**Background**
Police and army bomb disposal teams need to open, move and disable suspect packages without sending a person close. We want a twin-arm tracked bomb disposal robot, driven from a distance. One arm grips; the other aims two disruptors while the first holds the object. It must work indoors, on stairs, and outdoors in rain.

**Goals**
- Lift 25 kg close in, and 15 kg at full forward reach.
- Grip objects up to 200 mm wide.
- Reach 1.6 m above the floor, and 650 mm beyond the front of the tracks.
- Drive at 6 km/h on level ground.
- Climb and descend stairs of 40° without going over backwards.
- If power fails, neither arm may drop and the robot may not roll away.
- The operator sees the way ahead and behind, the grip and both lines of aim by camera alone. All radio can be silenced, with control by cable instead.

**Constraints**
- 60 robots a year. Aim for a production cost under 45,000 euros each, without disruptors.
- Width over everything in driving order: 680 mm at most, for 700 mm doors.
- Length over the tracks: 950 mm at most, for stair landings.
- Mass without disruptors: 100 kg at most.
- On-board supply of 24 V, charged from the team's vehicle.
- The disruptors are certified, recoilless units of 0.9 and 1.5 kg, 412 and 498 mm long. Each is held on a jacket of 36 mm diameter. Their certified firing unit measures 28 x 60 x 15 mm. It must stay dead until a key on the robot is turned.

The designer's answer:

**1. What the loads ask**

I design the claw for 29 kg, which leaves 4 kg over the brief for swing. With disruptors and payload the robot weighs 89 + 2.4 + 29 = 120 kg.
- Stairs of 40°: 120 x 9.81 x sin 40° / 2 = 378 N a track. At the belt's 127 mm radius that is 48 N·m a side.
- Turning on the spot with that load at a friction of 0.7: 0.7 x 1,177 N x 552 / (4 x 512) = 222 N, or 28 N·m a side.
- Tipping: the front axle is the edge. 29 kg drawn in hangs 435 mm ahead of it, and 15 kg run out hangs 845 mm ahead. Either needs the robot's centre of gravity at least 142 mm behind that axle.

**2. Tyres inside the track**

Six bare wheels would be cheapest, but 250 mm tyres on axles 276 mm apart leave a 26 mm gap that a stair nosing drops into. A toothed track on solid rollers bridges it, but needs its own sprockets and a tensioner. I put three bought pneumatic wheels inside each rubber track. The belt is 12.6 mm shorter inside than the way round the free tyres, so inflating them tensions it, to an estimated 600 N. HDPE skids back the belt between wheels.

The 552 mm between end axles spans almost two steps of a 180 x 215 mm stair, which slopes 40° and measures 280 mm from nosing to nosing. The track is 842 mm long.

Tyres drive the belt by friction, so chains turn all six wheels. Each side has a 450 W gearmotor with a spring-applied brake, rated 22 N·m and 90 N·m at peak. Turning under load and stairs lie above the rated torque but within the peak, so both are for short spells. At peak, a 20-tooth 06B sprocket pulls 90 / 0.0304 = 2,960 N; the chain breaks at 8,900 N. A jack screw against a welded lug takes that pull.

**3. A bar against going over backwards**

Powered flippers would add two drives and their mass. A hand-set bar behind the hull, 255 mm long with rollers, does part of the job. In its stair position the rollers meet the floor at 46° nose-up. That guards only the foot of the stairs: on the flight they meet the nosings at 40 + 46 = 86°, too late. A self-locking actuator must replace the lock pin, so that the operator can lower the bar there; its force, and its place below the plugs on the rear wall, are to be worked out. A rib inside the hull carries its moment into the floor.

**4. Arms that telescope from the rear**

An elbow halfway to the wrist would have to hold 15 kg 0.92 m out at full reach, or 135 N·m, with another heavy gearbox riding on the arm. A telescope needs only a small screw drive at its rear. Each shoulder pivot sits 312 mm behind the middle axle, so a drawn-in load stays close. Pivot to wrist is 620 mm and the stroke is 410 mm.

Two bought 2,500 N actuators push each shoulder. A worm gearbox there would need almost three times the wrist's torque, all of it on the teeth of one wheel. The actuators' lever is at least 97 mm near level, where the load is worst. It falls to 40.5 mm at the top, where 5,000 N x 0.0405 m = 203 N·m remains for a load held forward by the wrist.

The rod is 34.7 mm outside and 27 mm inside. With 20 kg at full reach it bends by 196 N x 961 mm / 2,598 mm³ = 73 MPa. Doubled for swing and the claw's own weight, that is 146 MPa, against a yield strength of 240 MPa for 6061-T6.

**5. One gearbox for wrist and head tilt**

The cost aim decides this. The same worm gearbox serves both arms, so 120 are made a year instead of two designs of 60. Housings are milled, because 120 a year doesn't pay for casting tools.

| Axis | Needs | Gives |
|---|---|---|
| Shoulder | about 350 N·m, with 29 kg in or 20 kg out | 485 N·m |
| Telescope | about 900 N with the arm raised: guide drag (estimate) plus weight | 1,500 N |
| Wrist | 285 N x 0.403 m + 4 = 119 N·m | 8 x 33 x 0.46 = 121 N·m |
| Roll | 12.8 N·m, load 45 mm off centre | 13 N·m, brake holds 43 |
| Grip | 245 N at the pads | 74 N·m over two 151 mm links |
| Head rotation | friction and small imbalance | 26 N·m |

The worms' lead angles are under 5°, so at rest they hold without power. The telescope screw and the actuators lock themselves too.

**6. A claw with parallel jaws**

Parallelogram fingers keep the pads parallel up to 250 mm. One worm between two bronze wheels closes both. The roll spindle runs in two double-row bearings 29.5 mm apart. The front one carries [285 x 287.5 + 16 x 114.5] / 29.5 = 2,840 N against a static rating of 5,800 N. Dowels, not friction, take the worm's 3,200 N thrust between palm plates and nose. The palm pins are quenched and tempered 42CrMo4.

**7. Aiming without hitting ourselves**

The head tilts on the second arm's centre line and rotates above it. Saddles bored 36 mm hold the jackets, each with a camera and two lasers. Angle sensors and stroke counts let the processor keep the barrels 15 mm outside boxes round hull, mast and arms. The firing unit gets power only through the key switch.

**8. Hull, supply and cables**

The hull is welded 5052 sheet: a 4 mm pan and 8 mm sides that carry the axle housings. Two 12 V, 13 Ah lead-acid blocks lie under a hatch ahead of the middle. That helps on stairs and costs some margin at the claw. Lead-acid serves the cost aim.

AWG4 joins battery, contactor and drive controller; AWG8 feeds the track motors. One loom crosses each telescope in a cable chain. Slip rings let claw and camera turn endlessly. Each radio has its own supply switch, and a link in the tether plug silences both.

**9. Making 60 a year**
- Sheet and plate: laser-cut, with bends where needed; holes with fits are reamed in a jig.
- Blocks: milled, most of them from 6061 and anodised. Shafts: turned, most of them from 42CrMo4.
- Claw plates and links: 7075, for strength at low mass.
- Camera yoke, motor caps and hood: sintered PA12, with no tools to pay for.
- Moulds only for the tracks and skids.
- Bought: wheels, chains, motors, actuators, bearings, worm wheels, radios, cameras.

**10. Assembly and service**
1. Weld, drill and coat the hull.
2. Fit the axle units, shimmed to 0.03 to 0.08 mm end play, then sprockets, motors and chains.
3. Fit power units, electronics tray, batteries and then the inner looms.
4. Close the deck with its rails, then the hatch; add mast and anti-flip bar.
5. Build the arms and gearboxes on the bench. Pin each arm between its cheeks, add its actuators, then bolt the gearbox to its rod.
6. Add claw, head, cable chains and aerials.
7. Fit skids, wheels and tracks; inflate last.

Four screws, and one in each of the two angles that tie it to the rails, free the hatch over the batteries and main fuse. Eight screws and two latches free the deck, once the arm, mast, camera and aerial cables are unplugged from the rear wall.

**11. Check against the brief**
- 25 kg close in: met by calculation for the arm, but not yet for the grip. The wrist is the limit, and needs 103 of 121 N·m. At 29 kg it needs 119, which isn't shown to hold, as the worm's efficiency of 0.46 is an estimate, to be measured before release. The pads hold 2 x 245 x 0.6 = 294 N, or 30 kg; a slippery object lowers that. Friction grips are usually sized for twice the load, so above 15 kg the fingertips need ledges that reach under the object, still to be sized and tried on a package that lies flat on the floor.
- 15 kg at full reach: to be tested. I estimate tipping at 28 kg, or 24 kg with the other arm out too, and set 18 kg as the working load, three quarters of the lower figure.
- 200 mm grip: met, 250 mm.
- Reach: met, 1,808 mm up and 740 mm forward.
- 6 km/h: met, 7.9 km/h.
- 40° stairs: missed, as the hand-set bar fails on the flight and nothing else keeps the robot from going over backwards there. The torque is met, with 52 of 90 N·m even at the higher mass estimated below; grip, motor heating and the driven bar are to be tested.
- Holding without power: met for the arms at rest, as every axis locks or has a brake. Worms and telescope screws have lead angles near 5°, which leaves little margin. Under vibration the need counts as missed until the wrist, head tilt, grip and telescope motors have spring-applied brakes of 0.1 N·m, like the roll's, and holding has been tested; even without friction the wrist asks only 119 / (33 x 111) = 0.032 N·m. Longer motor caps, a slip ring set further back and two more pins in the head's plug must make room for them. With the arm drawn in, the wrist and tilt motors' caps end 1 mm ahead of its nose and level with its top, so how far the telescope must then stop short is to be worked out. The tracks have spring-applied brakes; their hold on 40° stairs is to be tested.
- Camera views: met ahead, behind and along both lines of aim, with six cameras. The grip is partly missed: the palm hides it from the claw camera over about 50° of roll, and the mast camera has to help there. A second claw camera, a quarter turn round the roll axis from the first, must close that gap; the box that keeps the barrels off the wrist must grow to cover it.
- Radio silence and cable control: met on the robot; the cable and the operator's station are separate units.
- Width: met, 608 mm. Track length: met, 842 mm.
- Mass: to be tested on the scale. The specification is 89 kg, but the pieces as sized may add up to about 98 kg (estimate), which leaves little margin. The added parts may weigh 1.5 kg (estimate), to be saved elsewhere, first in the batteries.
- 24 V, disruptor fit and key: met, with two 12 V blocks in series, 36 mm saddles, a 28 x 60 mm place for the firing unit, and the key switch in its only supply lead. Charging: the rear wall has a socket for it; the charger in the vehicle is a separate unit, still to be chosen and tested.
- Rain: to be tested. Gaskets, O-rings and sealing washers close the hull and drives.
- Cost: not costed; a priced parts list must show before release whether it stays under 45,000 euros. The shared gearbox, bought wheels and actuators, and few moulds serve it.

Other trade-offs: the tracks have no encoders, so the operator steers by picture. The telescope guides need grease; dry, their drag may reach 1,300 N.

Open points, not yet in the model that follows:
- Driven bar, motor brakes, fingertip ledges and second claw camera: release waits for these.
- Lighter batteries: these must be in before the stair and tipping tests, as they take weight from the front. The type is still to be chosen: it must give 102 A up a flight of stairs and take what the motors return on the way down, in frost too.

design.py (build123d, millimetres) builds the pieces and their assembly, and ends with product, the parts list, where each made piece names the folder of its shop programs. Its other words: bodies: what moves as one, the first standing still; joins: how the copies of a body hold; joints: a tree, each at 0 in the pose drawn; stops: copies that meet at the end of a range; loops: pins that close a linkage; couples: gears, screws, belts and cables; rolls: how it runs on the floor; order: each copy with the way it comes from, and how far; show: about six seconds of the product at work; along: threaded on before the wire is fixed; slings: cloth or cord fast to two bodies; yearly: how many are made in a year; spec: the ratings, loads, sizes and flows of such a product; drives: what moves each axis; tools: tool points with their payload; harnesses: wires and cables with their ends, holds and runs, cut to length. Part 1 of 6:

FILE: design.py
"""Twin-arm tracked bomb disposal robot. x is forward, y left, z up; the middle axle is at x = 0."""

from collections import defaultdict
from contextlib import contextmanager
from functools import cache
from math import acos, asin, atan2, cos, degrees, hypot, pi, radians, sin, sqrt, tan

from build123d import *


X, Y, Z = Vector(1, 0, 0), Vector(0, 1, 0), Vector(0, 0, 1)
BOTH = (-1, 1)
CUT = Mode.SUBTRACT

# Fasteners and fits
PITCH = {2.5: 0.45, 3: 0.5, 4: 0.7, 5: 0.8, 6: 1, 8: 1.25, 10: 1.5, 12: 1, 16: 1.5, 20: 1.5, 33: 1}
CLEAR = {2.5: 2.9, 3: 3.4, 4: 4.5, 5: 5.5, 6: 6.6, 8: 9}
LEAD_IN = 0.5  # chamfer on seats, spigots and shaft ends
RUN = 0.05  # running clearance, taken off the shaft
G6, M7 = 0.02, 0.01  # a bearing is tight in its seat only; its journal slides in by hand, with retaining compound
BEARINGS = {"708": (8, 22, 7), "7002": (15, 32, 9), "6002": (15, 32, 9), "6004": (20, 42, 12), "32004": (20, 42, 15), "6803": (17, 26, 5), "3806": (30, 42, 10)}
O_RINGS = {"Housing seal": (52, 2), "Turret seal": (44, 2.5), "Microphone seal": (10, 2), "Gearbox seal": (69.5, 2), "Cap seal": (33, 2)}  # bore and cord
O_RING_SQUEEZE = 0.5
SEAL_WASHERS, SEAL_WASHER_T = {5: (5.7, 10), 6: (6.7, 11), 8: (8.7, 14)}, 1  # bonded seals, at each clearance hole in the hull
FLAT_SEAL_T, FLAT_SEAL_GAP = 1.5, 1.2  # rubber behind the speaker, the front camera and the flat covers
TIGHT = 0.02  # a dowel in its reamed hole
DOWEL_D, DOWEL_SLOT = 4, 0.6
DOWEL_HOLE, MAGNET_HOLE = DOWEL_D - TIGHT, 5.92
WASHER_D, WASHER_T, MOUNT_H, LUG_T = 26, 6, 4, 1.2
LUG_PALM, LUG_L, LUG_D, TERMINAL_THREAD = 2.5, 30, 10.5, 12  # 25 mm2 tube lugs, over their shrink sleeves
SPUR_BACKLASH, WORM_BACKLASH, GRIP_BACKLASH, TURRET_BACKLASH = 0.08, 0.25, 0.15, 0.1
KEYS = [(6, 28), (6, 44), (6, 20), (4, 16), (3, 14), (2, 12)]
KNOBS = [("Clamp knob", 6, 30), ("Height knob", 6, 16), ("Fold knob", 8, 16)]

# Running gear
TYRE_R, TYRE_W, RIM_R, WHEEL_PCD = 125, 90, 56, 70  # the inflated walls fill the track guides, and so keep the track in line
CHAIN_PITCH = 9.525  # ISO 606 06B
AXLE_PITCH, TRACK_Y = 29 * CHAIN_PITCH, 256
AXLES = (-AXLE_PITCH, 0, AXLE_PITCH)
BELT_T, BELT_W, CLEAT_H, CLEATS = 6, 88, 14, 34
TYRE_SQUEEZE, CORD_W, CORD_T, CORD_COVER = 2, 80, 1.5, 3  # the cord ply flattens the inflated tyres, which so pull it to about 600 N
RIBS, RIB_H = 6, 1.5  # to a cleat, across the belt's inner face
AXLE_Z = TYRE_R + BELT_T + CLEAT_H
GUIDE_T, GUIDE_W, GUIDE_L, GUIDE_BEND, RIVET_Y, RIVET_HOLE = 2.5, 22, 54, 4, 31, 4.2
STRIP_T, STRIP_W, STRIP_SUNK = 2, 14, 0.5  # a strip backs each guide, below the belt's inner face
BELT_DEPTH = TYRE_SQUEEZE + BELT_T
RIVET_GRIP = GUIDE_T + BELT_DEPTH - STRIP_SUNK
SKID_FLOOR, SKID_RIM, SKID_WALL, SKID_DRAFT, SKID_RIB_X, SKID_RIB_Z = 41, 105, 4, 1.5, 24, 56
SKID_FOOT_T, SKID_FOOT_SCREWS = 10, [(s * 13, z) for s in BOTH for z in (104, 130)]
SKID_SCREWS = [(0, 82), (-11, 42), (11, 42)]

# Hull
HULL_FRONT, HULL_REAR, HULL_HALF, KEEL_Z, CHINE, CHINE_R, BOW_R = 325, -355, 190, 70, 40, 10, 45
PAN_T, SIDE_T, RIM_T, RIM_W, DECK_T, DECK_Z = 4, 8, 6, 26, 5, 226
GASKET_T, GASKET_GAP, SEAL_STOP_D = 3, 2, 8  # foam, squeezed by a third when the screws draw down onto their stops
INNER_HALF, FLOOR_Z = HULL_HALF - SIDE_T, KEEL_Z + PAN_T
RIM_Z = DECK_Z - DECK_T - GASKET_GAP
WALL_Z = RIM_Z - RIM_T
HULL_LINE = [(HULL_REAR, WALL_Z), (HULL_REAR, KEEL_Z + CHINE, CHINE_R), (HULL_REAR + CHINE, KEEL_Z, CHINE_R), (HULL_FRONT, KEEL_Z, BOW_R), (HULL_FRONT, WALL_Z)]
DECK_EDGE, DECK_CORNER = 4, 5
DECK_SCREWS = [(x, s * y) for s in BOTH for x, y in ((-343, 174), (-130, 174), (40, 174), (-341, 55))]  # the latches alone draw the front half down
BAY_X, BATTERY, BATTERY_LEDGE = 170, (84, 175, 130), 118  # one 12 V 13 Ah block, with its terminals on ledges below the top
HATCH_L, HATCH_W, HATCH_H, HATCH_T, HATCH_FOOT = 190, 204, 32, 2, 18
HATCH_SCREWS = [(a * (HATCH_L / 2 + 11), b * 70) for a in BOTH for b in BOTH]
BAY_OPENING, HATCH_CORNER = (174, 182), 2 * HATCH_T + 0.5
STRAP_T, STRAP_SCREW, TERMINAL_FUSE = 1.5, 100, (26, 13)  # the fuse's stud stands so far along and above the battery's
SPEAKER_SCREWS, SPEAKER_T, MIC_AT = [(a * 19, b * 7) for a in BOTH for b in BOTH], 3, (-62, 62)
TOW_Y, TOW_Z, TOW_SHANK, BUMPER_SCREW_Y = 128, 146, 30, 95
BUMPER_HALF, BUMPER_H, BUMPER_T, BUMPER_OUT, BUMPER_SEAT = 148, 36, 14, 28, 9
SCOOP_FROM, SCOOP_Z, SCOOP_R = 8, 78, 70
FRONT_CAMERA_Z, BEZEL_SCREW = 186, 16
LATCH_Y, LATCH_SCREWS = 164, (174, 196)
DRAIN_AT = (-230, 0)  # a screw in the floor lets condensate out
RAIL, RAIL_CORE, RAIL_REAR, RAIL_FRONT, ARM_Y = 40, 15, -239, 320, 126
RAIL_TOP = DECK_Z + RAIL
RAIL_SCREWS, BUFFER_X = (-200, 20, 270), 292
ANGLE_BOLT, ANGLE_SCREWS = 17, [(14, s * 4.5) for s in BOTH]  # angles tie the hatch to the rails: along the rail, and in from it
HATCH_TOP_SCREW = HATCH_L / 2 - 9

# Chain drive: ISO 606 06B
ROLLER_D, CHAIN_PIN, SPROCKET_TEETH, SPROCKET_T, SPROCKET_L = 6.35, (3.28, 13.5), 20, 5.3, 16
SPROCKET_R = CHAIN_PITCH / 2 / sin(pi / SPROCKET_TEETH)
AXLE_D, AXLE_HEX, AXLE_FLATS, HOUSING_PCD, HOUSING_SPIGOT = 20, 19, 18.9, 68, 50
AXLE_BEARING_W = BEARINGS["32004"][2]
AXLE_PLAY, AXLE_SHIM = 0.05, 0.2  # each axle's end play is measured dry, and set to 0.03 to 0.08 by 0.2 to 0.9 of shim rings beside the spacer
OUTER_BEARING, HUB_FROM, HUB_TO = 25, 52, 98  # measured outward from the hull's inner face
MOTOR_SPAN, MOTOR_DROP = 10 * CHAIN_PITCH, 360 / SPROCKET_TEETH
MOTOR_X, MOTOR_Z = -MOTOR_SPAN * cos(radians(MOTOR_DROP)), AXLE_Z - MOTOR_SPAN * sin(radians(MOTOR_DROP))
MOTOR_FACE, BRACKET_T = 113, 6
MOTOR_SHOULDER = INNER_HALF - 4 * SPROCKET_L + SPROCKET_T - MOTOR_FACE
MOTOR_SCREWS = [(a * 32, b * 14) for a in BOTH for b in BOTH]
BRACKET_HALF, BRACKET_SCREW_Y, BRACKET_TRAVEL = 68, 38, 10
JACK_X, JACK_Y, JACK_Z, JACK_T = -15, MOTOR_FACE + 3.5, 9, 15
BRACKET_SCREWS = [(s * 52, BRACKET_SCREW_Y) for s in BOTH]
SHOE_X, SHOE_Z, SHOE_SCREW, SHOE_TRAVEL = 195, 128, 13, 29

# Electrics
TRAY_Z, TRAY_T, STANDOFF_H = 160, 2, 8
TRAY_POSTS = [(x, s * y) for x, y in ((-292, 122), (-32, 102)) for s in BOTH]
DRIVER_BOARD, CONTROL_BOARD, BOARD_T, BOARD_INSET = (150, 66), (160, 96), 1.6, 4.5
DRIVER_X, DRIVER_Y, CONTROL_X, DRIVER_INLET = -195, 92, -195, (64, 11)
RADIO_X, RADIO_Y, RADIO_SCREW = -66, 62, 28
POWER_UNITS = {"Drive controller": (18, 0, 45), "Contactor": (125, -116, 16), "Fuse block": (125, 116, 16)}  # x, y, half the screw spacing
CONTACTOR_H, FUSE_BLOCK_H, SOCKET_Z = 44, 28, 186
REAR_SOCKETS = {"claw": -62, "mast": 28, "head": 62}
SMALL_SOCKETS = {"rear camera": -30, "charger": 108, "tether": 140}
AERIAL_SOCKETS = {"data": -150, "video": -3}
KEY_SWITCH_AT, LOOM_PINS = (122, 150), 26
BREATHER = {"breather": -100}  # lets the batteries' gas out of the sealed hull
TRAY_TIES = {"rear right": (-290, -80, Y), "rear middle": (-290, -10, Y), "rear left": (-290, 70, Y), "signal right": (-104, -50, Y), "signal left": (-104, 35, Y),
             "signal front": (-34, -14, X), "supply": (-50, 12, X), "data pigtail": (-200, -53.5, X), "video pigtail": (-200, 53.5, X)}
FLOOR_TIES = {"motor right": (-130, -18, X), "motor left": (-130, 18, X), "front camera": (250, -108, X), "supply right": (15, -100, X), "supply left": (15, 100, X)}
FEED_TIES = {"feed left": 35, "feed right": -35}  # on the drive controller's front, above the battery strap's nut
DECK_TIES = {"lift right": (8, -80, Y), "lift left": (8, 80, Y), "switches": (-168, -22, Y)}
LIFT_SOCKET, POWER_SWITCH_X, STOP_BUTTON_X = (8, 22), -205, -140

# Arms: along x from the shoulder pivot
PIVOT_X, PIVOT_Z, STOWED, SHOULDER_SWEEP, STROKE = -312, 335, -1.5, 100, 410
TUBE, TUBE_WALL, TUBE_FROM, TUBE_TO = 50, 4, -44, 466
TUBE_BORE = TUBE - 2 * TUBE_WALL
SHIM_T, PAD_POCKET = 0.5, 1  # plugs and piston bear on the floor and right wall of the extruded bore; shims and pads on the other two walls take up its +-0.5
NOSE_END, WIPER_D, WIPER_T = TUBE_TO + 6, 42, 4
ROD_TUBE, ROD_WALL, ROD_L, ARM_L = 35, 4, 600, 620
ROD_D = ROD_TUBE - 0.3  # as ground
ROOT_T, CHEEK_T, CHEEK_Y, CHEEK_REAR, CHEEK_FRONT, CHEEK_TOP = 8, 12, 35, -26, 50, 27
CHEEK_BOLTS, PIN_D, PIN_PCD, BUSH_D = (88, 150), 20, 32, 24
LEVER, FOOT, ACTUATOR_Y = (80, 67), (-20, 279), 58
FOOT_SCREW = 22
FOOT_DOWELS = [(a * FOOT_SCREW, b * 13) for a in BOTH for b in BOTH]  # they carry the actuators' thrust into the rail
CROSS_PIN_D, EYE_D, EYE_W = 18, 12, 20
LEVER_SCREW, KEEPER, LOOM_HOLE = (80, 40), (92, -35), (8, 41)
TAIL_SCREWS, NOSE_SCREWS = [(-35, -14), (-35, 14)], [(x, s * 16) for x in (448, 458) for s in BOTH]
PISTON_FROM, PISTON_L, PISTON_SCREWS, LEAD_NUT_D = -26, 40, (11, 29), 26.6
TAIL_END, TAIL_FLOOR, SCREW_GEAR_TEETH, SCREW_MOTOR_DROP = -69, -48, 42, 42
TAIL_COVER_SCREWS = [(s * 20.5, z) for s in BOTH for z in (20.5, -21)]
CHAIN_W, CHAIN_H, CHAIN_LINK, CHAIN_FIXED = 26, 16, 20, 395
REED_Y, LEDGE_Y, LOOM_NOTCH = 15, -19, -11  # limit switches and loom on the tube's top
ARM_TIES = {"rear": 122, "second": 185, "third": 260, "front": 380}
REED_AT = [PISTON_FROM + PISTON_L / 2 + out for out in (0, STROKE)]
WHIP_SCREWS = (-50, -25)

# Wrist and head tilt gearbox: about its output axis
BOX_REAR, BOX_FRONT, BOX_LOW, BOX_TOP, BOX_HALF, BOX_JOINT = -46, 40, -40, 65, 27, 22
BOX_BELLY = [(BOX_REAR, -24), (-10, BOX_LOW, 40), (BOX_FRONT, BOX_LOW, 28)]
BOX_EDGE, BOX_CROWN, COVER_TOP = 10, (26, 21), 42  # the round along the belly, and those of the crown's open and covered side
SOCKET_END, SOCKET_D, SOCKET_FLAT = -100, 46, 21
CAP_REAR, CAP_D, CAP_TOP, CAP_SIDE, CAP_SEAT, CAP_EAR = -147, 39, 66, 20, 37.2, 4
BIG_BEARING, THRUST_THREAD, THRUST_RELIEF = 22, 33, 25  # the worm's front bearing, and the M33x1 plug that preloads it
BOX_SCREWS, ROD_BOLTS, ROD_SEAT = [(31, 28.5), (-31, 28.5), (-40, -17), (29, -29)], (-60, -85), -45
BIG_WORM, SMALL_WORM, GRIP_WORM = (2, 23, 33), (1.5, 19.5, 27), (1.25, 15, 37)  # module, worm pitch diameter, wheel teeth
WORM_Z, SMALL_CENTRES, GRIP_CENTRES = ((d + m * z) / 2 for m, d, z in (BIG_WORM, SMALL_WORM, GRIP_WORM))
WHEEL_ROOM, WHEEL_HUB, WORM_REAR, WORM_MOTOR_FACE = 73, 20, -31, -40
FLANGE_D, FLANGE_PCD, FLANGE_SPIGOT, FLANGE_Y = 50, 38, 24, 36
FLANGE_DOWELS = [(s * FLANGE_PCD / 2, 0) for s in BOTH]
RING_MAGNET_D, RING_MAGNET_T, PITCH_SENSOR_R = 58, 3, 34  # a Hall sensor reads the angle of the ring on the flange
GEARMOTORS = {32: (88, 16, 22, 8), 26: (72, 13, 19, 6), 22: (78, 9, 17, 6)}  # length, pilot, screw spacing, shaft

# Claw: along x from the wrist axis
ROLL_Y, ROLL_FRONT, ROLL_R, ROLL_RISE, ROLL_BACK, ROLL_JOINT, ROLL_WALL = 63, 150, 37.5, 10.5, -27, 26, 4
ROLL_TEETH, ROLL_GEAR_X, ROLL_MOTOR_FACE = (42, 18), 97.5, 89
ROLL_BEARING_W, ROLL_SHOULDER = BEARINGS["3806"][2], 2
ROLL_BEARINGS = (110.5, ROLL_FRONT - ROLL_BEARING_W)  # two double-row bearings, as far apart as the gears allow
ROLL_MOTOR_Z, ROLL_BRAKE_L = sum(ROLL_TEETH) / 2, 16
ROLL_COVER_SCREWS = [(-29, 0), (-29, 21), (144, 42), (134, -21)]
RETAINER_SCREWS = [(s * 20, z) for s in BOTH for z in (-20, 38)]
PINION_JOURNAL, PINION_REAR, PINION_BUSH_L = 10, (2.2, 6.2), 4
CIRCLIP = (26, 24.9, 1.2)  # DIN 471: shaft, groove, thickness
CLAW_CAMERA_X, CLAW_CAMERA_Z, CLAW_LENS_Z, CLAW_CAMERA_TAIL, SLIP_RING_X = 60, -13, -28, 38, 30  # the lens looks under the level palm
CLAW_CAMERA_SCREWS = [(CLAW_CAMERA_X + x, CLAW_CAMERA_Z) for x in (12, 48)]
HEAD_RELIEF_D, HEAD_RELIEF_DEPTH = 13, 2  # in the roll housing and its gasket, for the head of the camera's front screw
ROLL_COVER_Y, WRIST_SOCKET, WRIST_SOCKET_L = ROLL_JOINT + FLAT_SEAL_GAP, (82, -10), 8.5
WRIST_PLUG_DROP, WRIST_PLUG_L = 36, 52
PALM_FROM, PALM_BASE, PALM_GAP, PALM_T, PALM_BOLT = 162, 10, 24, 4, 21
INNER_PIVOT, LINK_OFFSET, LINK = (198, GRIP_CENTRES), (-10, 28), (150, -19)  # with the claw shut
WORM_HEEL, WORM_PIN, WORM_SHOULDER, THRUST_BEARING = -23, -18, 11, (8, 16, 5)  # along the small worm from its middle
WORM_SEAT, WORM_BUSH_D = WORM_SHOULDER + THRUST_BEARING[2], 10
GRIP_HEEL, GRIP_PIN, GRIP_SHOULDER, GRIP_NECK = PALM_FROM + PALM_BASE + 1 - INNER_PIVOT[0], -20, 14, 11.8  # the same for the grip's worm
BASE_SCREW_Y, NOSE_FROM, NOSE_SCREW_Y = 30, INNER_PIVOT[0] + GRIP_SHOULDER + THRUST_BEARING[2], 8.5
BASE_DOWEL_Y, BASE_DOWEL_HOLE = 13.5, DOWEL_D + 0.1  # two dowels carry the load's moment from the palm plates into the base
NOSE_DOWEL_L, NOSE_DOWEL_HOLE = 10, DOWEL_D + 0.03  # one to each plate carries the worm's thrust
KNUCKLE, LINK_T, LINK_GAP, TIP_T, TIP_L, PAD_T, CLAW_PIN_D, DOWEL_R = (43, 33), 4, 15.4, 15, 95, 2, 6, 8.5
OPENING, FINGER_WHEEL_W, FINGER_HUB, LINK_HUB, PAD_FROM, PIN_PLAY = 250, 11, 12, 15, 15, 0.6
GRIP_POINT = INNER_PIVOT[0] + LINK[0] + (PAD_FROM + TIP_L) / 2
GRIP_SWEEP = degrees(asin((OPENING / 2 + LINK[1]) / hypot(*LINK)) - atan2(LINK[1], LINK[0]))

# Disruptor head: z from the tilt axis
FORK_T, PAN_REAR, PAN_FRONT, PAN_LOW, PAN_TOP, TURRET_Z, TURRET_T = 6, -48, 30, 84, 136, 152, 6
DRUM_X, DRUM_R, DRUM_LOW, DRUM_EDGE, FORK_R = -10, 50, 103, 5, 32
PAN_WORM_Z, PAN_BEARINGS, PAN_WIRE_Z, PAN_ROOM = 120, (100, 133), 93, 46
TURN_SENSOR_Y, TURN_SENSOR_D, TURRET_BORE = 28, 4, 7.5
TOOL_MODULE, TOOL_MODULE_X, TOOL_MODULE_SCREW, TOOL_SOCKET_Y = (28, 60, 15), -42, 23, 11
FORK_SCREWS, PAN_LID_SCREWS = [(x, 93) for x in (-36, -17, 18)], [(-43, -23), (-50, 8), (19, -28), (19, 28)]
HOOD_SCREWS, HOOD_FRONT, HOOD_WALL = [(-22, 74), (-54, 110)], 12, 2.5
HOOD_BOOTS = {"inner boot": (22, 103), "outer boot": (60, 114)}  # out from the fork plate, and height
LOOP_TIES = {"wide loop": (10, 56), "narrow loop": (-8, 56)}  # on the idler fork plate
BOOT_FLANGE_T, BOOT_SCREWS = 2, [(a * 9.5, b * 9.5) for a in BOTH for b in BOTH]
BARREL_Y, BARREL_Z, JACKET_D, CLAMP_L, CLAMP_SCREW = 45, 34, 36, 44, 26
SADDLE_SCREWS, SADDLE_FLOOR, SIGHT_SCREWS, LASER_AT, LASER_D = [(-13, 0), (13, 0)], 10, [(-25, 8), (25, 8)], (29, 38), 12
SMALL_CAMERA_SCREW = 9
LIGHT_DISRUPTOR, HEAVY_DISRUPTOR = (-262, 21, 150), (-228, 32, 270)  # rear end, breech diameter, front end

# Mast: from its folding axis
MAST_X, MAST_Z, KNUCKLE_W, MAST_CHEEK_T, TRUNNION_D = -325, 395, 40, 6, 16
FOLD_CLAMP_R = 24  # the knob clamps the cheek to the knuckle through an arc slot
PLUNGER_AT, PLUNGER_STROKE = (-12, 14), 7  # it locks the mast upright and folded
TILT_STOP_R = 14.5  # a screw head on the camera runs in an arc slot of the yoke
MAST_D, MAST_WALL, MAST_FROM, MAST_TO = 30, 2.3, 12, 170
POLE_D, POLE_WALL, POLE_TO, MAST_STROKE, GUIDE_SCREW_Z, GUIDE_SLOT, MAST_KNOB_Z = 25, 2, 225, 110, 145, 4.2, 155
MAST_FOOT_SCREWS, MAST_DECK_SCREWS = [(x, DECK_Z + 11 - MAST_Z) for x in (-10, 18)], (6, 29)
MAST_STOP_SCREWS, POST_SCREWS = [(29, -28), (29, -42)], (POLE_TO - 15, POLE_TO - 6)
YOKE_Z, YOKE_L, YOKE_HALF, BASE_H, TILT_Z = 236, 44, 56, 42, 119
CAMERA_FROM, CAMERA_TO, CAMERA_GAP = -36, 22, 0.45
PAN_TEETH, GEAR_FLOOR, CAMERA_SHAFT = (34, 17), 31, 6
PAN_MOTOR_Y, PAN_PINION_BORE = sum(PAN_TEETH) / 2, CAMERA_SHAFT - TIGHT
PAN_MOTOR_D, PAN_MOTOR_L, PAN_OFFSET = 35, 38, 8  # the shaft stands off the gearbox's middle
PAN_FACE_SCREWS, TILT_FACE_SCREWS = [(s * 13.5, PAN_OFFSET) for s in BOTH], [(s * 10, -24) for s in BOTH]
TILT_BOX, TILT_MOTOR_D, TILT_MOTOR_END, TILT_EAR = (30, 46, 24), 24, 62, 2.5
YOKE_SCREWS, BASE_SCREWS = [(s * 17.5, y) for s in BOTH for y in (-28, 16)], [(-16, -48), (16, -48), (-17, 11), (17, 11)]
YOKE_COVER_SCREWS = [(s * 18.6, z) for s in BOTH for z in (52, 106)]
REAR_CAMERA_AT, AERIAL_AT = (-58, 30), (104, -38)
WHIP_POST, WHIP_EAR, WHIP_Z = 24, (-197, -208), 400  # the post's depth, the faces of its ear, and the height of the knuckle's pivot
WHIP_KNUCKLE_R, WHIP_KNUCKLE_W, WHIP_RISE = 16, 20, 20

# Anti-flip bar
FLIP_X, FLIP_Z, FLIP_L, FLIP_T, QUADRANT_T, FLIP_SLOT_R, FLIP_LOW, FLIP_HIGH = -378, 105, 255, 5, 8, 40, -18, 62
LOCK_R, LOCK_HOLE, FLIP_EAR = 58, 8.1, 38  # bolt and pin sit on an ear so far above the bar, which keeps the quadrant off the floor at the foot of 45 degree stairs
FLIP_STAIRS = 42  # set so, the rollers meet the floor just past that slope

# The head's axes move in any order. From the actuators' potentiometers, the telescopes' counts and the angle sensors, the processor stops only a move
# that would bring one of the head's rods (two ends on the turret plate, radius) within the margin of a keep-out box (the copy it rides on, x, y, z)
HEAD_ROD_Z = TURRET_T + BARREL_Z
HEAD_RODS = [((rear, s * BARREL_Y, HEAD_ROD_Z), (front, s * BARREL_Y, HEAD_ROD_Z), JACKET_D / 2) for s, (rear, _, front) in zip(BOTH, (LIGHT_DISRUPTOR, HEAVY_DISRUPTOR))]
HEAD_RODS += [((15, -BARREL_Y, HEAD_ROD_Z), (15, BARREL_Y, HEAD_ROD_Z), 72)]  # saddles, knobs and sights
KEEP_OUT_MARGIN = 15
KEEP_OUT = {"floor": ("Hull pan-1", (-2000, 2000), (-1000, 1000), (-500, 0)), "hull and tracks": ("Hull pan-1", (-450, 422), (-305, 305), (0, 292)),
            "mast": ("Hull pan-1", (-392, -205), (-67, 67), (DECK_Z, 925)),
            "own arm": ("Arm tube-2", (-72, 480), (-82, 82), (-50, 100)), "own rod": ("Gearbox housing-2", (-560, 40), (-30, 30), (-40, 85)),
            "claw arm": ("Arm tube-1", (-72, 480), (-82, 82), (-50, 200)), "claw rod": ("Gearbox housing-1", (-560, 45), (-30, 30), (-40, 200)),
            "wrist": ("Roll housing-1", (-40, 175), (-45, 75), (-80, 60)), "fingers at any roll": ("Roll housing-1", (165, 445), (-175, 175), (-175, 175))}

CLAW_ARM_RISE, CLAW_ARM_OUT, WRIST_RISE, CLAW_ROLL, GRIP_OPEN = STOWED, 230, 17, 100, 3
HEAD_ARM_RISE, HEAD_ARM_OUT, HEAD_RISE, HEAD_TURN, CAMERA_DIP = 3, 0, -3, 22, 25
CHAIN_RISE, CHAIN_LINKS = {CLAW_ARM_OUT: 14, HEAD_ARM_OUT: 6}, {CLAW_ARM_OUT: 39, HEAD_ARM_OUT: 35}


# ---------------------------------------------------------------- features

def polar(r, angle):
    return r * cos(radians(angle)), r * sin(radians(angle))


def circle_of(pcd, count, start=45):
    return [polar(pcd / 2, start + k * 360 / count) for k in range(count)]


def on_z(spots, z):
    return [(x, y, z) for x, y in spots]


def on_y(spots, y):
    return [(x, y, z) for x, z in spots]


def on_x(spots, x):
    return [(x, y, z) for y, z in spots]


def at(origin=(0, 0, 0), z=Z, x=None):
    """A place whose own z, and x if given, point the ways named."""
    return Plane(origin, x_dir=x or (Y if abs(Vector(z).X) > 0.99 else X if abs(Vector(z).X) < 1e-9 else None), z_dir=z).location


def upright(y):
    """The place of a plate drawn in side view; its thickness runs from y toward the right."""
    return at((0, y, 0), -Y, X)


def outline(corners, mode=Mode.ADD):
    """Adds a polygon to the open sketch; a third number rounds that corner."""
    flat = [c[:2] for c in corners]
    if sum(a[0] * b[1] - a[1] * b[0] for a, b in zip(flat, flat[1:] + flat[:1])) < 0:
        flat.reverse()
    with BuildSketch(mode=Mode.PRIVATE) as shape:
        Polygon(*flat, align=None)
        for x, y, r in (c for c in corners if len(c) == 3):
            fillet(shape.vertices().sort_by_distance((x, y, 0))[0], r)
    add(shape.sketch, mode=mode)


def symmetric(half):
    """The corners of an outline that is mirrored about its upright axis."""
    return half + [(-c[0], *c[1:]) for c in reversed(half)]


def bent_strip(line, t, r=None):
    """Adds the section of sheet of thickness t, lying left of line and bent with inner radius r; a third number is that corner's outer radius."""
    points = [Vector(*p[:2]) for p in line]
    normals = [Z.cross((b - a).normalized()) for a, b in zip(points, points[1:])]
    near, far = [], []
    for corner, p, a, b in zip(line, points, normals[:1] + normals, normals + normals[-1:]):
        q, turn, radii = p + (a + b) * (t / (1 + a.dot(b))), a.cross(b).Z, [(), ()]
        if abs(turn) > 1e-9:
            outer = corner[2] if len(corner) == 3 else r + t
            radii = [(outer,), (outer - t,)] if turn > 0 else [(outer - t,), (outer,)]
        near.append((p.X, p.Y, *radii[0]))
        far.append((q.X, q.Y, *radii[1]))
    outline(near + far[::-1])


def spun(profile, place=Location(), mode=Mode.ADD):
    """Revolves a profile of (radius, height) corners about the z axis of place."""
    with BuildPart(mode=Mode.PRIVATE) as solid:
        with BuildSketch(Plane.XZ):
            outline(profile)
        revolve(axis=Axis.Z)
    with Locations(place):
        add(solid.part, mode=mode)


def stepped(start, steps, hole=0, edge=LEAD_IN):
    """The profile of a turned piece from start through steps of (diameter, end), with both ends chamfered."""
    corners, z = [], start
    for d, end in steps:
        corners += [(d / 2, z), (d / 2, end)]
        z = end
    if edge:
        first, last = corners[0][0], corners[-1][0]
        corners = [(first - edge, start), (first, start + edge), *corners[1:-1], (last, z - edge), (last - edge, z)]
    return [(hole / 2, start), *corners, (hole / 2, z)]


def block(xs, ys, zs, r=0, along=Axis.Z, mode=Mode.ADD):
    """A block between two values on each axis, with the edges along one axis rounded."""
    with BuildPart(mode=Mode.PRIVATE) as solid:
        with Locations((min(xs), min(ys), min(zs))):
            Box(*(abs(b - a) for a, b in (xs, ys, zs)), align=Align.MIN)
        if r:
            fillet(solid.edges().filter_by(along), r)
    add(solid.part, mode=mode)


def boss(spot, way, d, length, mode=Mode.ADD):
    with Locations(at(spot, way)):
        Cylinder(d / 2, length, align=(Align.CENTER, Align.CENTER, Align.MIN), mode=mode)


def drill(spots, way, d, depth, sink=0, point=False):
    """Holes from spots along way; sink is the diameter of a 90 degree countersink."""
    mouth = [(sink / 2, 0), (d / 2, (sink - d) / 2)] if sink else [(d / 2, 0)]
    spun([(0, 0), *mouth, (d / 2, depth), (0, depth + 0.3 * d * point)], [at(p, way) for p in spots], CUT)


def seat(spot, way, d, depth):
    """A bore that fits something, with its lead-in."""
    drill([spot], way, d, depth, d + 2 * LEAD_IN)


def countersink(spots, way, size, depth):
    drill(spots, way, CLEAR[size], depth, 2.24 * size)  # ISO 10642 head


def tap(spots, way, size, depth):
    """Blind threads, with the core hole three pitches deeper."""
    core, end = round(size - PITCH[size] + 0.01, 1) / 2, depth + 3 * PITCH[size]
    spun([(0, 0), (size / 2, 0), (size / 2, depth), (core, depth), (core, end), (0, end + 0.6 * core)], [at(p, way) for p in spots], CUT)


def jst_socket(place, pins):
    """The mouth of a JST XH socket in a bought unit; its pins lie along x."""
    with Locations(place):
        Box(2.5 * pins + 2.6, 6, 5.2, align=(Align.CENTER, Align.CENTER, Align.MAX), mode=CUT)


def seal_groove_sizes(seal, gap=0):
    """Inner diameter, outer diameter and depth of the groove for an O-ring that seals across gap."""
    bore, cord = O_RINGS[seal]
    return bore - 0.6, round(bore - 0.6 + 2.7 * cord, 1), cord - O_RING_SQUEEZE - gap


def seal_groove(seal, spot, way, gap=0):
    inner, outer, depth = seal_groove_sizes(seal, gap)
    spun(stepped(0, [(outer, depth)], inner, 0), at(spot, way), CUT)


def keyseat(d, width, middle, length, side=1):
    """A DIN 6885 seat on the +x or -x side of a shaft along z."""
    with BuildSketch(Plane.YZ.offset(side * (d / 2 - 0.6 * width)), mode=Mode.PRIVATE) as slot:
        with Locations((0, middle)):
            SlotOverall(length, width, rotation=90)
    extrude(slot.sketch, side * width, mode=CUT)


def keyway_reach(d, width):
    return d / 2 + 0.4 * width + 0.2


def keyway(d, width, zs):
    block((0, keyway_reach(d, width)), (-width / 2, width / 2), zs, mode=CUT)


def key_place(d, width, middle):
    return at((d / 2 - 0.6 * width, 0, middle), X, Z)


def gear_face(module, teeth, backlash):
    """Involute teeth of 20 degrees, one of them centred on +x."""
    pitch = module * teeth / 2
    base, tip, root = pitch * cos(radians(20)), pitch + module, pitch - 1.25 * module
    involute = lambda r: tan(acos(base / r)) - acos(base / r)
    half = lambda r: degrees((pi * module / 2 - backlash) / (2 * pitch) + involute(pitch) - involute(max(r, base)))
    radii = [max(base, root) + (tip - max(base, root)) * f for f in (0, 0.12, 0.35, 0.65, 1)]
    with BuildSketch(mode=Mode.PRIVATE) as face:
        with BuildLine():
            for angle in (k * 360 / teeth for k in range(teeth)):
                for s in BOTH:
                    Spline([polar(r, angle + s * half(r)) for r in radii])
                    if root < base:
                        Line(polar(root, angle + s * half(root)), polar(base, angle + s * half(base)))
                ThreePointArc(*(polar(tip, angle + s * half(tip)) for s in (-1, 0, 1)))
                Line(polar(root, angle + half(root)), polar(root, angle + 360 / teeth - half(root)))
        make_face()
    return face.face()


def spur_teeth(teeth, start, width):
    extrude(Pos(0, 0, start) * gear_face(1, teeth, SPUR_BACKLASH), width, dir=Z)


def wheel_gap(gearing, z, rim, backlash):
    """What a right-handed worm sweeps out of its wheel at height z, next to the tooth that is centred on +x."""
    module, d, teeth = gearing
    pitch, reach = module * teeth / 2, sqrt((d / 2 + 1.2 * module) ** 2 - z ** 2)
    centres = pitch + d / 2

    def flank(r, side):
        span, angles = acos(min((centres - reach) / r, 1)), []
        for a in (span * k / 30 for k in range(-30, 31)):
            inward = centres - r * cos(a)
            wall = module / 2 * atan2(z, inward) + side * (pi * module / 4 - backlash / 2 + (hypot(inward, z) - d / 2) * tan(radians(20)))
            angles.append(side * (a - (r * sin(a) - wall) / pitch))
        return *polar(r, side * degrees(min(angles)) + (side < 0) * 360 / teeth), z

    shares = (0, 0.08, 0.22, 0.45, 0.72, 1)
    near, far = ([flank(centres - reach + (rim + 0.3 - centres + reach) * f, side) for f in shares] for side in (1, -1))
    return Wire([Edge.make_spline(near, parameters=shares), Edge.make_line(near[-1], far[-1]), Edge.make_spline(far, parameters=shares), Edge.make_line(far[0], near[0])])


def wheel_teeth(gearing, width, backlash=WORM_BACKLASH):
    """The throated rim of a bronze worm wheel about z = 0; its teeth wrap the worm and touch it along lines."""
    module, d, teeth = gearing
    rim = module * (teeth / 2 + 1.3)
    gap = Solid.make_loft([wheel_gap(gearing, (width / 2 + 0.2) * k / 3, rim, backlash) for k in range(-3, 4)])
    Cylinder(rim, width)
    Torus((d + module * teeth) / 2, d / 2 - module, mode=CUT)
    with PolarLocations(0, teeth):
        add(gap, mode=CUT)


def worm_groove(gearing, length):
    """Cuts a single right-handed thread; at z = 0 its groove faces +x."""
    module, d, _ = gearing
    lead = pi * module
    turns = int(length / 2 / lead + 1.5)
    flank = [(d / 2 + h * module, lead / 4 + h * module * tan(radians(20))) for h in (-1.25, 1.15)]
    with BuildSketch(Plane.XZ, mode=Mode.PRIVATE) as section:
        outline(flank + [(r, -z) for r, z in reversed(flank)])
    turn = Solid.sweep(section.sketch.face(), Wire([Edge.make_helix(lead, lead, d / 2)]), is_frenet=True)
    for k in range(-turns, turns):
        add(Pos(0, 0, k * lead) * turn, mode=CUT)


# ---------------------------------------------------------------- standard parts

SCREW_KINDS = {"Cap screw": "ISO4762", "Button screw": "ISO7380", "Countersunk screw": "ISO10642", "Set screw": "ISO4026"}


@cache
def make_screw(kind, d, length):
    edge = min(0.12 * d, 0.6)
    cap, button = {3: (5.5, 5.7), 4: (7, 7.6), 5: (8.5, 9.5), 6: (10, 10.5), 8: (13, 14)}[d]
    head, socket, depth = {
        "Cap screw": ([(d / 2, 0), (cap / 2, 0), (cap / 2, 0.9 * d), (0.45 * cap, d)], 0.8 * d, 0.55 * d),
        "Button screw": ([(d / 2, 0), (button / 2, 0), (button / 2, 0.08 * d), (0.45 * button, 0.22 * d), (0.4 * d, 0.55 * d)], 0.62 * d, 0.33 * d),
        "Countersunk screw": ([(d / 2, -0.62 * d), (1.12 * d, 0)], 0.62 * d, 0.44 * d),
        "Set screw": ([(d / 2, 0)], 0.5 * d, 0.45 * d)}[kind]
    with BuildPart() as screw:
        spun([(0, -length), (d / 2 - edge, -length), (d / 2, edge - length), *head, (0, head[-1][1])])
        with BuildSketch(Plane.XY.offset(head[-1][1])):
            RegularPolygon(socket / 2, 6, major_radius=False)
        extrude(amount=-depth, mode=CUT)
    return screw.part


@cache
def make_tapping_screw(length):
    with BuildPart() as screw:
        spun([(0, -length), (0.7, -length), (1.45, 1.2 - length), (1.45, 0), (2.8, 0), (2.8, 1.2), (1.6, 2.2), (0, 2.2)])
    return screw.part


@cache
def make_nut(d, thin=False):
    flats, height, collar = {5: (8, 4.7, 6.2), 6: (10, 5.2, 7), 8: (13, 6.8, 9.2)}[d]
    with BuildPart() as nut:
        with BuildSketch():
            RegularPolygon(flats / 2, 6, major_radius=False)
        extrude(amount=d / 2 if thin else height)
        if not thin:
            spun([(0, height), (0.47 * flats, height), (0.4 * flats, collar), (0, collar)])
        Hole(d / 2)
    return nut.part


@cache
def make_ring(bore, d, length, edge=0):
    """A washer, dowel, magnet, standoff or shaft seal."""
    with BuildPart() as ring:
        spun(stepped(0, [(d, length)], bore, edge))
    return ring.part


def make_bearing_ring(size, outer):
    bore, d, width = BEARINGS[size]
    land = bore + 0.32 * (d - bore)
    return make_ring(land + 0.5, d, width, 0.3) if outer else make_ring(bore, land, width)


@cache
def make_o_ring(seal):
    bore, cord = O_RINGS[seal]
    with BuildPart() as ring:
        Torus((bore + cord) / 2, cord / 2)
    return ring.part


@cache
def make_tie_mount():
    """The cable lies along x on its bridge."""
    with BuildPart() as mount:
        block((-7, 7), (-5, 5), (0, MOUNT_H), 2)
        block((-2.2, 2.2), (-5, 5), (1, MOUNT_H - 1.2), mode=CUT)
    return mount.part


@cache
def make_key(width, length):
    with BuildPart() as key:
        with BuildSketch():
            SlotOverall(length, width)
        extrude(amount=width)
    return key.part


@cache
def make_rivet():
    """Its head bears on the guide; its tail is set flush in the strip's countersink."""
    with BuildPart() as rivet:
        spun([(0, -RIVET_GRIP), (3.5, -RIVET_GRIP), (2, 1.5 - RIVET_GRIP), (2, 0), (3.5, 0), (2.2, 1.7), (0, 2.4)])
    return rivet.part


@cache
def make_knob(d, length):
    """A wing knob whose collar bears on z = 0."""
    with BuildPart() as knob:
        spun(stepped(-length, [(d, 0), (3 * d - 2, 5), (2 * d, 22)]))
        with BuildSketch(Plane.XZ):
            outline(symmetric([(7, 14), (22, 19, 3), (22, 30, 4)]))
        extrude(amount=5, both=True)
    return knob.part


@cache
def make_gearmotor(d, sealed=False, brake=0):
    """A planetary gearmotor behind its face at z = 0; a sealed one has a moulded lead in place of the socket, and a brake adds its length."""
    length, pilot, spacing, shaft = GEARMOTORS[d]
    with BuildPart() as motor:
        spun(stepped(-length - brake, [(d - 1, -0.45 * length), (d, 0), (pilot - RUN, 2)]))
        drill([(0, 0, 2)], -Z, shaft + RUN, 14)
        drill([(0, s * spacing / 2, 0) for s in BOTH], -Z, 3, 7)
        if not sealed:
            jst_socket(at((0, 0, -length - brake), -Z, Y), 4 if brake else 2)
    return motor.part


@cache
def make_gearmotor_shaft(d, length, key=0, pin=0):
    """With a key of that length at its end, a cross hole at that height, or else a flat."""
    with BuildPart() as shaft:
        spun(stepped(-11.9, [(d, length)], edge=0.3))
        if key:
            block((0, d / 2 + 0.8), (-1, 1), (length - 1 - key, length - 1))
        elif pin:
            drill([(d / 2, 0, pin)], -X, 2.6, d)
        else:
            block((d / 2 - 0.5, d), (-d, d), (2, length), mode=CUT)
    return shaft.part


@cache
def make_slip_ring():
    with BuildPart() as capsule:
        spun(stepped(0, [(12.4, 19)]))
        drill([(0, 0, 19)], -Z, 6 + RUN, 12)
    return capsule.part


@cache
def make_slip_ring_rotor():
    with BuildPart() as rotor:
        spun(stepped(7.1, [(6, 26)], edge=0.3))
    return rotor.part


@cache
def make_small_camera():
    """Looks along +z from its back, with its lamps under the lens."""
    with BuildPart() as camera:
        block((-17, 17), (-12, 12), (0, 38), 3)
        spun([(0, 38), (8, 38), (8, 43), (6.5, 43), (6, 41), (0, 41.6)], Pos(0, 3, 0))
        with Locations((0, -8.5, 38)), GridLocations(5.5, 0, 5, 1):
            Cylinder(2, 2)
        with Locations((0, 3, 38)), GridLocations(26, 11, 2, 2):  # the heads of its cover screws
            Cylinder(1.8, 1.6)
        drill([(s * SMALL_CAMERA_SCREW, 0, 0) for s in BOTH], Z, 3, 8)
        drill([(0, -12, 19 + s * SMALL_CAMERA_SCREW) for s in BOTH], Y, 3, 8)
    return camera.part


# ---------------------------------------------------------------- hull

def hull_plan(inset=0, mode=Mode.ADD):
    with Locations(((HULL_FRONT + HULL_REAR) / 2, 0)):
        RectangleRounded(HULL_FRONT - HULL_REAR - 2 * inset, 2 * (HULL_HALF - inset), 10 if inset else DECK_CORNER, mode=mode)


def bracket_screws(side):
    return [(MOTOR_X + x, side * (MOTOR_FACE + y)) for x, y in BRACKET_SCREWS]


def unit_screws(name):
    x, y, half = POWER_UNITS[name]
    return [(x, y + s * half) for s in BOTH]


BEZEL_SCREWS = [(a * BEZEL_SCREW, b * BEZEL_SCREW) for a in BOTH for b in BOTH]
STRAP_SCREWS = [(BAY_X + s * STRAP_SCREW, 0) for s in BOTH]


@cache
def make_hull_pan():
    with BuildPart() as pan:
        with BuildSketch(Plane.XZ):
            bent_strip(HULL_LINE, PAN_T)
        extrude(amount=INNER_HALF, both=True)
        front = [([(0, FRONT_CAMERA_Z)], 30.5), ([(y, FRONT_CAMERA_Z + z) for y, z in BEZEL_SCREWS], CLEAR[4]),
                 ([(s * TOW_Y, TOW_Z) for s in BOTH], CLEAR[8]), ([(s * BUMPER_SCREW_Y, TOW_Z) for s in BOTH], CLEAR[6]),
                 ([(s * LATCH_Y, z) for s in BOTH for z in LATCH_SCREWS], 4)]
        for spots, d in front:
            drill(on_x(spots, HULL_FRONT), -X, d, PAN_T)
        for sockets, d in ((REAR_SOCKETS, 20.3), (SMALL_SOCKETS | BREATHER, 16.3), (AERIAL_SOCKETS, 6.6)):
            drill([(HULL_REAR, y, SOCKET_Z) for y in sockets.values()], X, d, PAN_T)
        drill([(HULL_REAR, *KEY_SWITCH_AT)], X, 16.3, PAN_T)
        drill(on_z(bracket_screws(-1) + bracket_screws(1), KEEL_Z), Z, CLEAR[8], PAN_T)
        drill([(*DRAIN_AT, KEEL_Z)], Z, 5, PAN_T)
        drill(on_z(TRAY_POSTS + STRAP_SCREWS + [p for name in POWER_UNITS for p in unit_screws(name)], KEEL_Z), Z, CLEAR[5], PAN_T)
    return pan.part


@cache
def make_hull_side():
    with BuildPart() as side:
        with BuildSketch():
            outline(HULL_LINE)
            with Locations([(x, AXLE_Z) for x in AXLES]):
                Circle(HOUSING_SPIGOT / 2, mode=CUT)
        extrude(amount=SIDE_T)
        drill([(x + u, AXLE_Z + v, 0) for x in AXLES for u, v in circle_of(HOUSING_PCD, 4)], Z, 6, SIDE_T)
        drill([(s * AXLE_PITCH / 2 + u, v, 0) for s in BOTH for u, v in SKID_FOOT_SCREWS], Z, 6, SIDE_T)
        drill([(a * SHOE_X + b * SHOE_SCREW, SHOE_Z, 0) for a in BOTH for b in BOTH], Z, 5, SIDE_T)
    return side.part


def deck_frame(t, hole):
    with BuildPart() as frame:
        with BuildSketch():
            hull_plan()
            hull_plan(RIM_W, CUT)
        extrude(amount=t)
        drill(on_z(DECK_SCREWS, 0), Z, hole, t)
    return frame.part


@cache
def make_hull_rim():
    return deck_frame(RIM_T, 5)


@cache
def make_deck_gasket():
    return deck_frame(GASKET_T, SEAL_STOP_D + 0.4)

@cache
def make_deck(edge=DECK_EDGE):
    with BuildPart() as deck:
        with BuildSketch():
            hull_plan()
            with Locations((BAY_X, 0)):
                RectangleRounded(*BAY_OPENING, 5, mode=CUT)
        extrude(amount=DECK_T)
        if edge:
            fillet(deck.faces().sort_by(Axis.Z)[-1].outer_wire().edges(), edge)
        drill(on_z(DECK_SCREWS, 0), Z, CLEAR[5], DECK_T)
        drill([(x, s * ARM_Y, 0) for x in RAIL_SCREWS for s in BOTH] + [(MAST_X + x, 0, 0) for x in MAST_DECK_SCREWS], Z, CLEAR[6], DECK_T)
        drill([(BAY_X + x, y, 0) for x, y in HATCH_SCREWS], Z, 5, DECK_T)
        drill([(LIFT_SOCKET[0], s * LIFT_SOCKET[1], 0) for s in BOTH] + [(POWER_SWITCH_X, 0, 0), (STOP_BUTTON_X, 0, 0)], Z, 16.3, DECK_T)
    return deck.part


def folded_box(length, width, height, t, foot=0):
    """An open box on z = 0 with relieved corners; foot folds its two ends outward."""
    a, b, relief = length / 2, width / 2, 2 * t + 0.5
    ends = [(a, 0), (a, height - t), (a + foot, height - t)] if foot else [(a, 0), (a, height)]
    for plane, half, reach in ((Plane.XZ, ends, b), (Plane.YZ, [(b, 0), (b, height)], a)):
        with BuildSketch(plane, mode=Mode.PRIVATE) as section:
            bent_strip([(-u, v) for u, v in reversed(half)] + half, t, t)
        extrude(section.sketch, reach - relief, both=True)


@cache
def make_battery_tray():
    with BuildPart() as tray:
        folded_box(2 * BATTERY[0] + 5, BATTERY[1] + 5, 45, 2)
    return tray.part


@cache
def make_hatch():
    """Drawn as it is folded, lying on its top."""
    with BuildPart() as hatch:
        folded_box(HATCH_L, HATCH_W, HATCH_H, HATCH_T, HATCH_FOOT)
        drill(on_z(HATCH_SCREWS, HATCH_H), -Z, CLEAR[5], HATCH_T)
        drill([(HATCH_L / 2, y, HATCH_H / 2 + z) for y, z in SPEAKER_SCREWS], -X, 2.3, HATCH_T)
        drill([(HATCH_L / 2, 0, HATCH_H / 2)], -X, 8, HATCH_T)
        drill([(HATCH_L / 2, s * (ARM_Y - RAIL / 2 - y), HATCH_H + GASKET_GAP - RAIL / 2 + z) for s in BOTH for y, z in ANGLE_SCREWS], -X, 2.3, HATCH_T)
        drill([(HATCH_TOP_SCREW, 0, 0)], Z, 2.3, HATCH_T)
        drill([(MIC_AT[0], -MIC_AT[1], 0)], Z, CLEAR[8], HATCH_T)
    return hatch.part


@cache
def make_hatch_corner():
    """Welded in, it shuts the relief between two folded walls."""
    with BuildPart() as corner:
        Box(HATCH_CORNER, HATCH_CORNER, HATCH_H)
    return corner.part


@cache
def make_hatch_angle():
    with BuildPart() as angle:
        with BuildSketch():
            bent_strip([(0, 20), (0, 0), (26, 0)], HATCH_T, HATCH_T)
        extrude(amount=9, both=True)
        fillet(angle.edges().filter_by(Axis.Y).group_by(Axis.X)[-1] + angle.edges().filter_by(Axis.X).group_by(Axis.Y)[-1], 4)
        drill([(ANGLE_BOLT, 0, 0)], Y, CLEAR[6], HATCH_T)
        drill([(0, y, z) for y, z in ANGLE_SCREWS], X, CLEAR[3], HATCH_T)
    return angle.part


@cache
def make_hatch_gasket():
    with BuildPart() as gasket:
        with BuildSketch():
            RectangleRounded(HATCH_L + 2 * HATCH_FOOT, HATCH_W + 4, 4)
            RectangleRounded(BAY_OPENING[0] + 4, BAY_OPENING[1] + 4, 5, mode=CUT)
        extrude(amount=GASKET_T)
        drill(on_z(HATCH_SCREWS, 0), Z, SEAL_STOP_D + 0.4, GASKET_T)
    return gasket.part


@cache
def make_battery_strap():
    """Its eyelets are screwed to the floor, and it is cinched over both blocks."""
    side, top = BATTERY[0] + 2.5, BATTERY[2] + 2
    with BuildPart() as strap:
        with BuildSketch(Plane.XZ):
            bent_strip([(-STRAP_SCREW - 9, 0), (-side, 0), (-side, top), (side, top), (side, 0), (STRAP_SCREW + 9, 0)], STRAP_T, 2)
        extrude(amount=12.5, both=True)
        block((-16, 16), (-15, 15), (top, top + 9), 3)  # cam buckle
        drill([(s * STRAP_SCREW, 0, 0) for s in BOTH], Z, CLEAR[5], STRAP_T)
    return strap.part


@cache
def make_speaker():
    with BuildPart() as speaker:
        block((-23, 23), (-11, 11), (0, SPEAKER_T), 3)
        block((-14, 14), (-10, 10), (0, 7), 4)
        drill([(x, y, 7) for x in (-7, 0, 7) for y in (-4, 4)], -Z, 4, 1.5)
        drill(on_z(SPEAKER_SCREWS, 0), Z, CLEAR[3], SPEAKER_T)
    return speaker.part


@cache
def bumper_blank():
    """A bar with a raised middle that guards the camera."""
    with BuildPart() as bumper:
        with BuildSketch():
            half = [(0, BUMPER_HALF), (BUMPER_T, BUMPER_HALF, 5), (BUMPER_T, 66, 9), (BUMPER_OUT, 50, 6)]
            outline(half + [(x, -y, *r) for x, y, *r in reversed(half)])
        extrude(amount=BUMPER_H / 2, both=True)
        drill([(BUMPER_OUT, 0, -3)], -X, 6, 12, point=True)
        drill([(0, s * TOW_Y, 0) for s in BOTH], X, CLEAR[8], BUMPER_T)
        screws = [(BUMPER_T, s * BUMPER_SCREW_Y, 0) for s in BOTH]
        drill(screws, -X, CLEAR[6], BUMPER_T)
        drill(screws, -X, 13, BUMPER_T - BUMPER_SEAT)
    return bumper.part


@cache
def make_bumper():
    with BuildPart() as bumper:
        add(bumper_blank())
        boss((SCOOP_FROM, 0, SCOOP_Z), X, 2 * SCOOP_R, BUMPER_OUT, CUT)  # scoop under the camera's view
    return bumper.part


@cache
def make_tow_eye():
    with BuildPart() as eye:  # DIN 580 M8, with a long shank
        spun(stepped(-TOW_SHANK, [(8, 0), (20, 6)]))
        with Locations(at((0, 0, 19), Y)):
            Torus(14, 4)
    return eye.part


@cache
def make_latch():
    """A draw latch on the face x = 0, hooked over the deck's edge."""
    with BuildPart() as latch:
        with BuildSketch(Plane.XZ):
            outline([(0, 164), (7, 160), (13, 168, 3), (13, 208, 4), (5, 216), (5, DECK_Z + 3, 3), (-9, DECK_Z + 3), (-9, DECK_Z), (0, DECK_Z)])
        extrude(amount=13, both=True)
        for s in BOTH:
            block((9, 14), (s * 6, s * 8), (160, 215), mode=CUT)
        drill([(0, 0, z) for z in LATCH_SCREWS], X, CLEAR[4], 13)
        drill([(13, 0, z) for z in LATCH_SCREWS], -X, 9, 8)
    return latch.part


@cache
def make_camera_bezel():
    """A round hood on a flange with four ears."""
    with BuildPart() as bezel:
        with BuildSketch() as flange:
            Circle(20)
            for screw in BEZEL_SCREWS:
                bar((0, 0), screw, 9)
            fillet([corner for corner in flange.vertices() if abs(hypot(corner.X, corner.Y) - 20) < 0.01 and abs(corner.Y) > 1], 4)
        extrude(amount=3)
        boss((0, 0, 0), Z, 36, 8)
        Hole(15.25)
        drill(on_z(BEZEL_SCREWS, 0), Z, CLEAR[4], 3)
    return bezel.part


@cache
def make_front_camera():
    with BuildPart() as camera:
        block((-21, 21), (-21, 21), (-30, 0), 4)
        spun([(0, 0), (15, 0), (15, 9), (13, 9), (12.5, 7), (0, 8)])
        drill(on_z(BEZEL_SCREWS, 0), -Z, 4, 10)
    return camera.part


def flat_seal(length, width, window, screws, size):
    with BuildPart() as seal:
        with BuildSketch():
            RectangleRounded(length, width, 3)
            Circle(window / 2, mode=CUT)
            with Locations(screws):
                Circle(CLEAR[size] / 2, mode=CUT)
        extrude(amount=FLAT_SEAL_T)
    return seal.part


@cache
def make_camera_gasket():
    return flat_seal(42, 42, 30.5, BEZEL_SCREWS, 4)


@cache
def make_speaker_gasket():
    return flat_seal(46, 22, 10, SPEAKER_SCREWS, 3)


def rail_section():
    """A 40 x 40 profile with 8 mm slots."""
    with BuildSketch(mode=Mode.PRIVATE) as section:
        RectangleRounded(RAIL, RAIL, 3)
        Circle(3.4, mode=CUT)
        with PolarLocations(0, 4):
            outline(symmetric([(4.1, 21), (4.1, 16), (9.5, 16, 0.5), (9.5, 12), (5, RAIL_CORE / 2)]), CUT)
        with GridLocations(29.5, 29.5, 2, 2):
            RectangleRounded(6, 6, 1, mode=CUT)
    return section.sketch


@cache
def make_rail():
    with BuildPart() as rail:
        extrude(Plane.YZ.offset(RAIL_REAR) * rail_section(), RAIL_FRONT - RAIL_REAR)
        drill([(PIVOT_X + x, RAIL / 2, 0) for x in CHEEK_BOLTS], -Y, CLEAR[8], RAIL)
        drill([(RAIL_FRONT, 0, 0)], -X, 8, 16)
        drill([(FOOT[0] + x, y, RAIL / 2) for x, y in FOOT_DOWELS], -Z, 8.1, 9.5, point=True)
    return rail.part


@cache
def make_rail_cap():
    with BuildPart() as cap:
        with BuildSketch():
            RectangleRounded(RAIL, RAIL, 3)
            Circle(CLEAR[8] / 2, mode=CUT)
        extrude(amount=3)
    return cap.part


@cache
def make_slot_nut():
    """Its shoulders bear on the slot's lips at z = 0."""
    with BuildPart() as nut:
        with BuildSketch(Plane.YZ):
            outline(symmetric([(3.9, 2), (3.9, 0), (8, 0), (8, -3.5), (5.5, -6)]))
        extrude(amount=10, both=True)
        Hole(3)
    return nut.part


@cache
def make_buffer():
    with BuildPart() as buffer:
        spun([(3.3, 0), (18, 0), (17, 12, 2), (7, 12), (7, 5), (3.3, 5)])
    return buffer.part


# ---------------------------------------------------------------- running gear

@cache
def make_axle_housing():
    with BuildPart() as housing:
        spun(stepped(0, [(HOUSING_SPIGOT - 0.3, SIDE_T), (82, SIDE_T + 8), (52, 48)], 36))
        seal_groove("Housing seal", (0, 0, SIDE_T), Z)
        seat((0, 0, 0), Z, 42 - M7, AXLE_BEARING_W + AXLE_PLAY)
        seat((0, 0, 48), -Z, 42 - M7, 48 - OUTER_BEARING)
        drill(on_z(circle_of(HOUSING_PCD, 4), SIDE_T), Z, CLEAR[6], 8)
    return housing.part


def axle_key(places):
    """Middle and length of the key under that many sprocket places."""
    return -places * SPROCKET_L / 2, places * SPROCKET_L - 4


def axle(places, keyed):
    with BuildPart() as shaft:
        inner = 0.5 - places * SPROCKET_L
        spun(stepped(inner, [(AXLE_D - G6, OUTER_BEARING + AXLE_BEARING_W), (25, HUB_FROM), (21.5, HUB_TO - 0.5)]))
        with BuildSketch(Plane.XY.offset(HUB_FROM)):
            Circle(13)
            RegularPolygon(AXLE_FLATS / 2, 6, major_radius=False, mode=CUT)
        extrude(amount=HUB_TO - HUB_FROM, mode=CUT)
        keyseat(AXLE_D, 6, *keyed)
        tap([(0, 0, inner)], Z, 8, 16)
        tap([(0, 0, HUB_TO - 0.5)], -Z, 8, 16)
    return shaft.part


@cache
def make_end_axle():
    return axle(2, axle_key(2))


@cache
def make_middle_axle():
    return axle(3, axle_key(3))


@cache
def make_bearing_spacer():
    """Between the cones, it and the shims carry the end screw's clamp force past the rollers."""
    with BuildPart() as spacer:
        spun(stepped(0, [(27, OUTER_BEARING - AXLE_BEARING_W - AXLE_SHIM)], AXLE_D + 0.2, 0.3))
    return spacer.part


@cache
def make_sprocket_spacer():
    with BuildPart() as spacer:
        spun(stepped(0, [(31, SPROCKET_L - 1), (25, SPROCKET_L)], AXLE_D + 0.1, 0.3))
        keyway(AXLE_D, 6, (0, SPROCKET_L))
    return spacer.part


@cache
def make_end_washer():
    with BuildPart() as washer:
        spun(stepped(0, [(WASHER_D, WASHER_T)], edge=1))
        countersink([(0, 0, WASHER_T)], -Z, 8, WASHER_T)
    return washer.part


@cache
def make_sprocket():
    with BuildPart() as sprocket:
        with BuildSketch():
            Circle(SPROCKET_R + 2)
            with PolarLocations(SPROCKET_R, SPROCKET_TEETH):
                outline([(-5.6, 0, ROLLER_D / 2 + 0.05), (3, -6.2), (3, 6.2)], CUT)
        extrude(amount=SPROCKET_T)
        spun(stepped(0, [(34, SPROCKET_L - 1), (25, SPROCKET_L)], edge=0))
        Hole(AXLE_D / 2 + 0.01)
        keyway(AXLE_D, 6, (0, SPROCKET_L))
    return sprocket.part


@cache
def make_chain(span):
    """A roller chain, riveted endless, round sprockets at x = 0 and span."""
    links, half = round(span / CHAIN_PITCH), SPROCKET_TEETH // 2
    one_way = [polar(SPROCKET_R, 90 + k * 180 / half) for k in range(half)] + [(k * span / links, -SPROCKET_R) for k in range(links)]
    with BuildPart() as chain:
        with BuildSketch(Plane.XY.offset(2.86), Plane.XY.offset(-5.46)):
            with Locations((span / 2, 0)):
                SlotCenterToCenter(span, 2 * SPROCKET_R + 8.2)
                SlotCenterToCenter(span, 2 * SPROCKET_R - 8.2, mode=CUT)
        extrude(amount=2.6)
        with BuildSketch(Plane.XY.offset(5.46), Plane.XY.offset(-CHAIN_PIN[1] / 2)):
            with Locations((span / 2, 0)):
                SlotCenterToCenter(span, 2 * SPROCKET_R + CHAIN_PIN[0])
                SlotCenterToCenter(span, 2 * SPROCKET_R - CHAIN_PIN[0], mode=CUT)
        extrude(amount=CHAIN_PIN[1] / 2 - 5.46)
        with Locations(one_way + [(span - x, -y) for x, y in one_way]):
            Cylinder(ROLLER_D / 2, 5.72)
    return chain.part
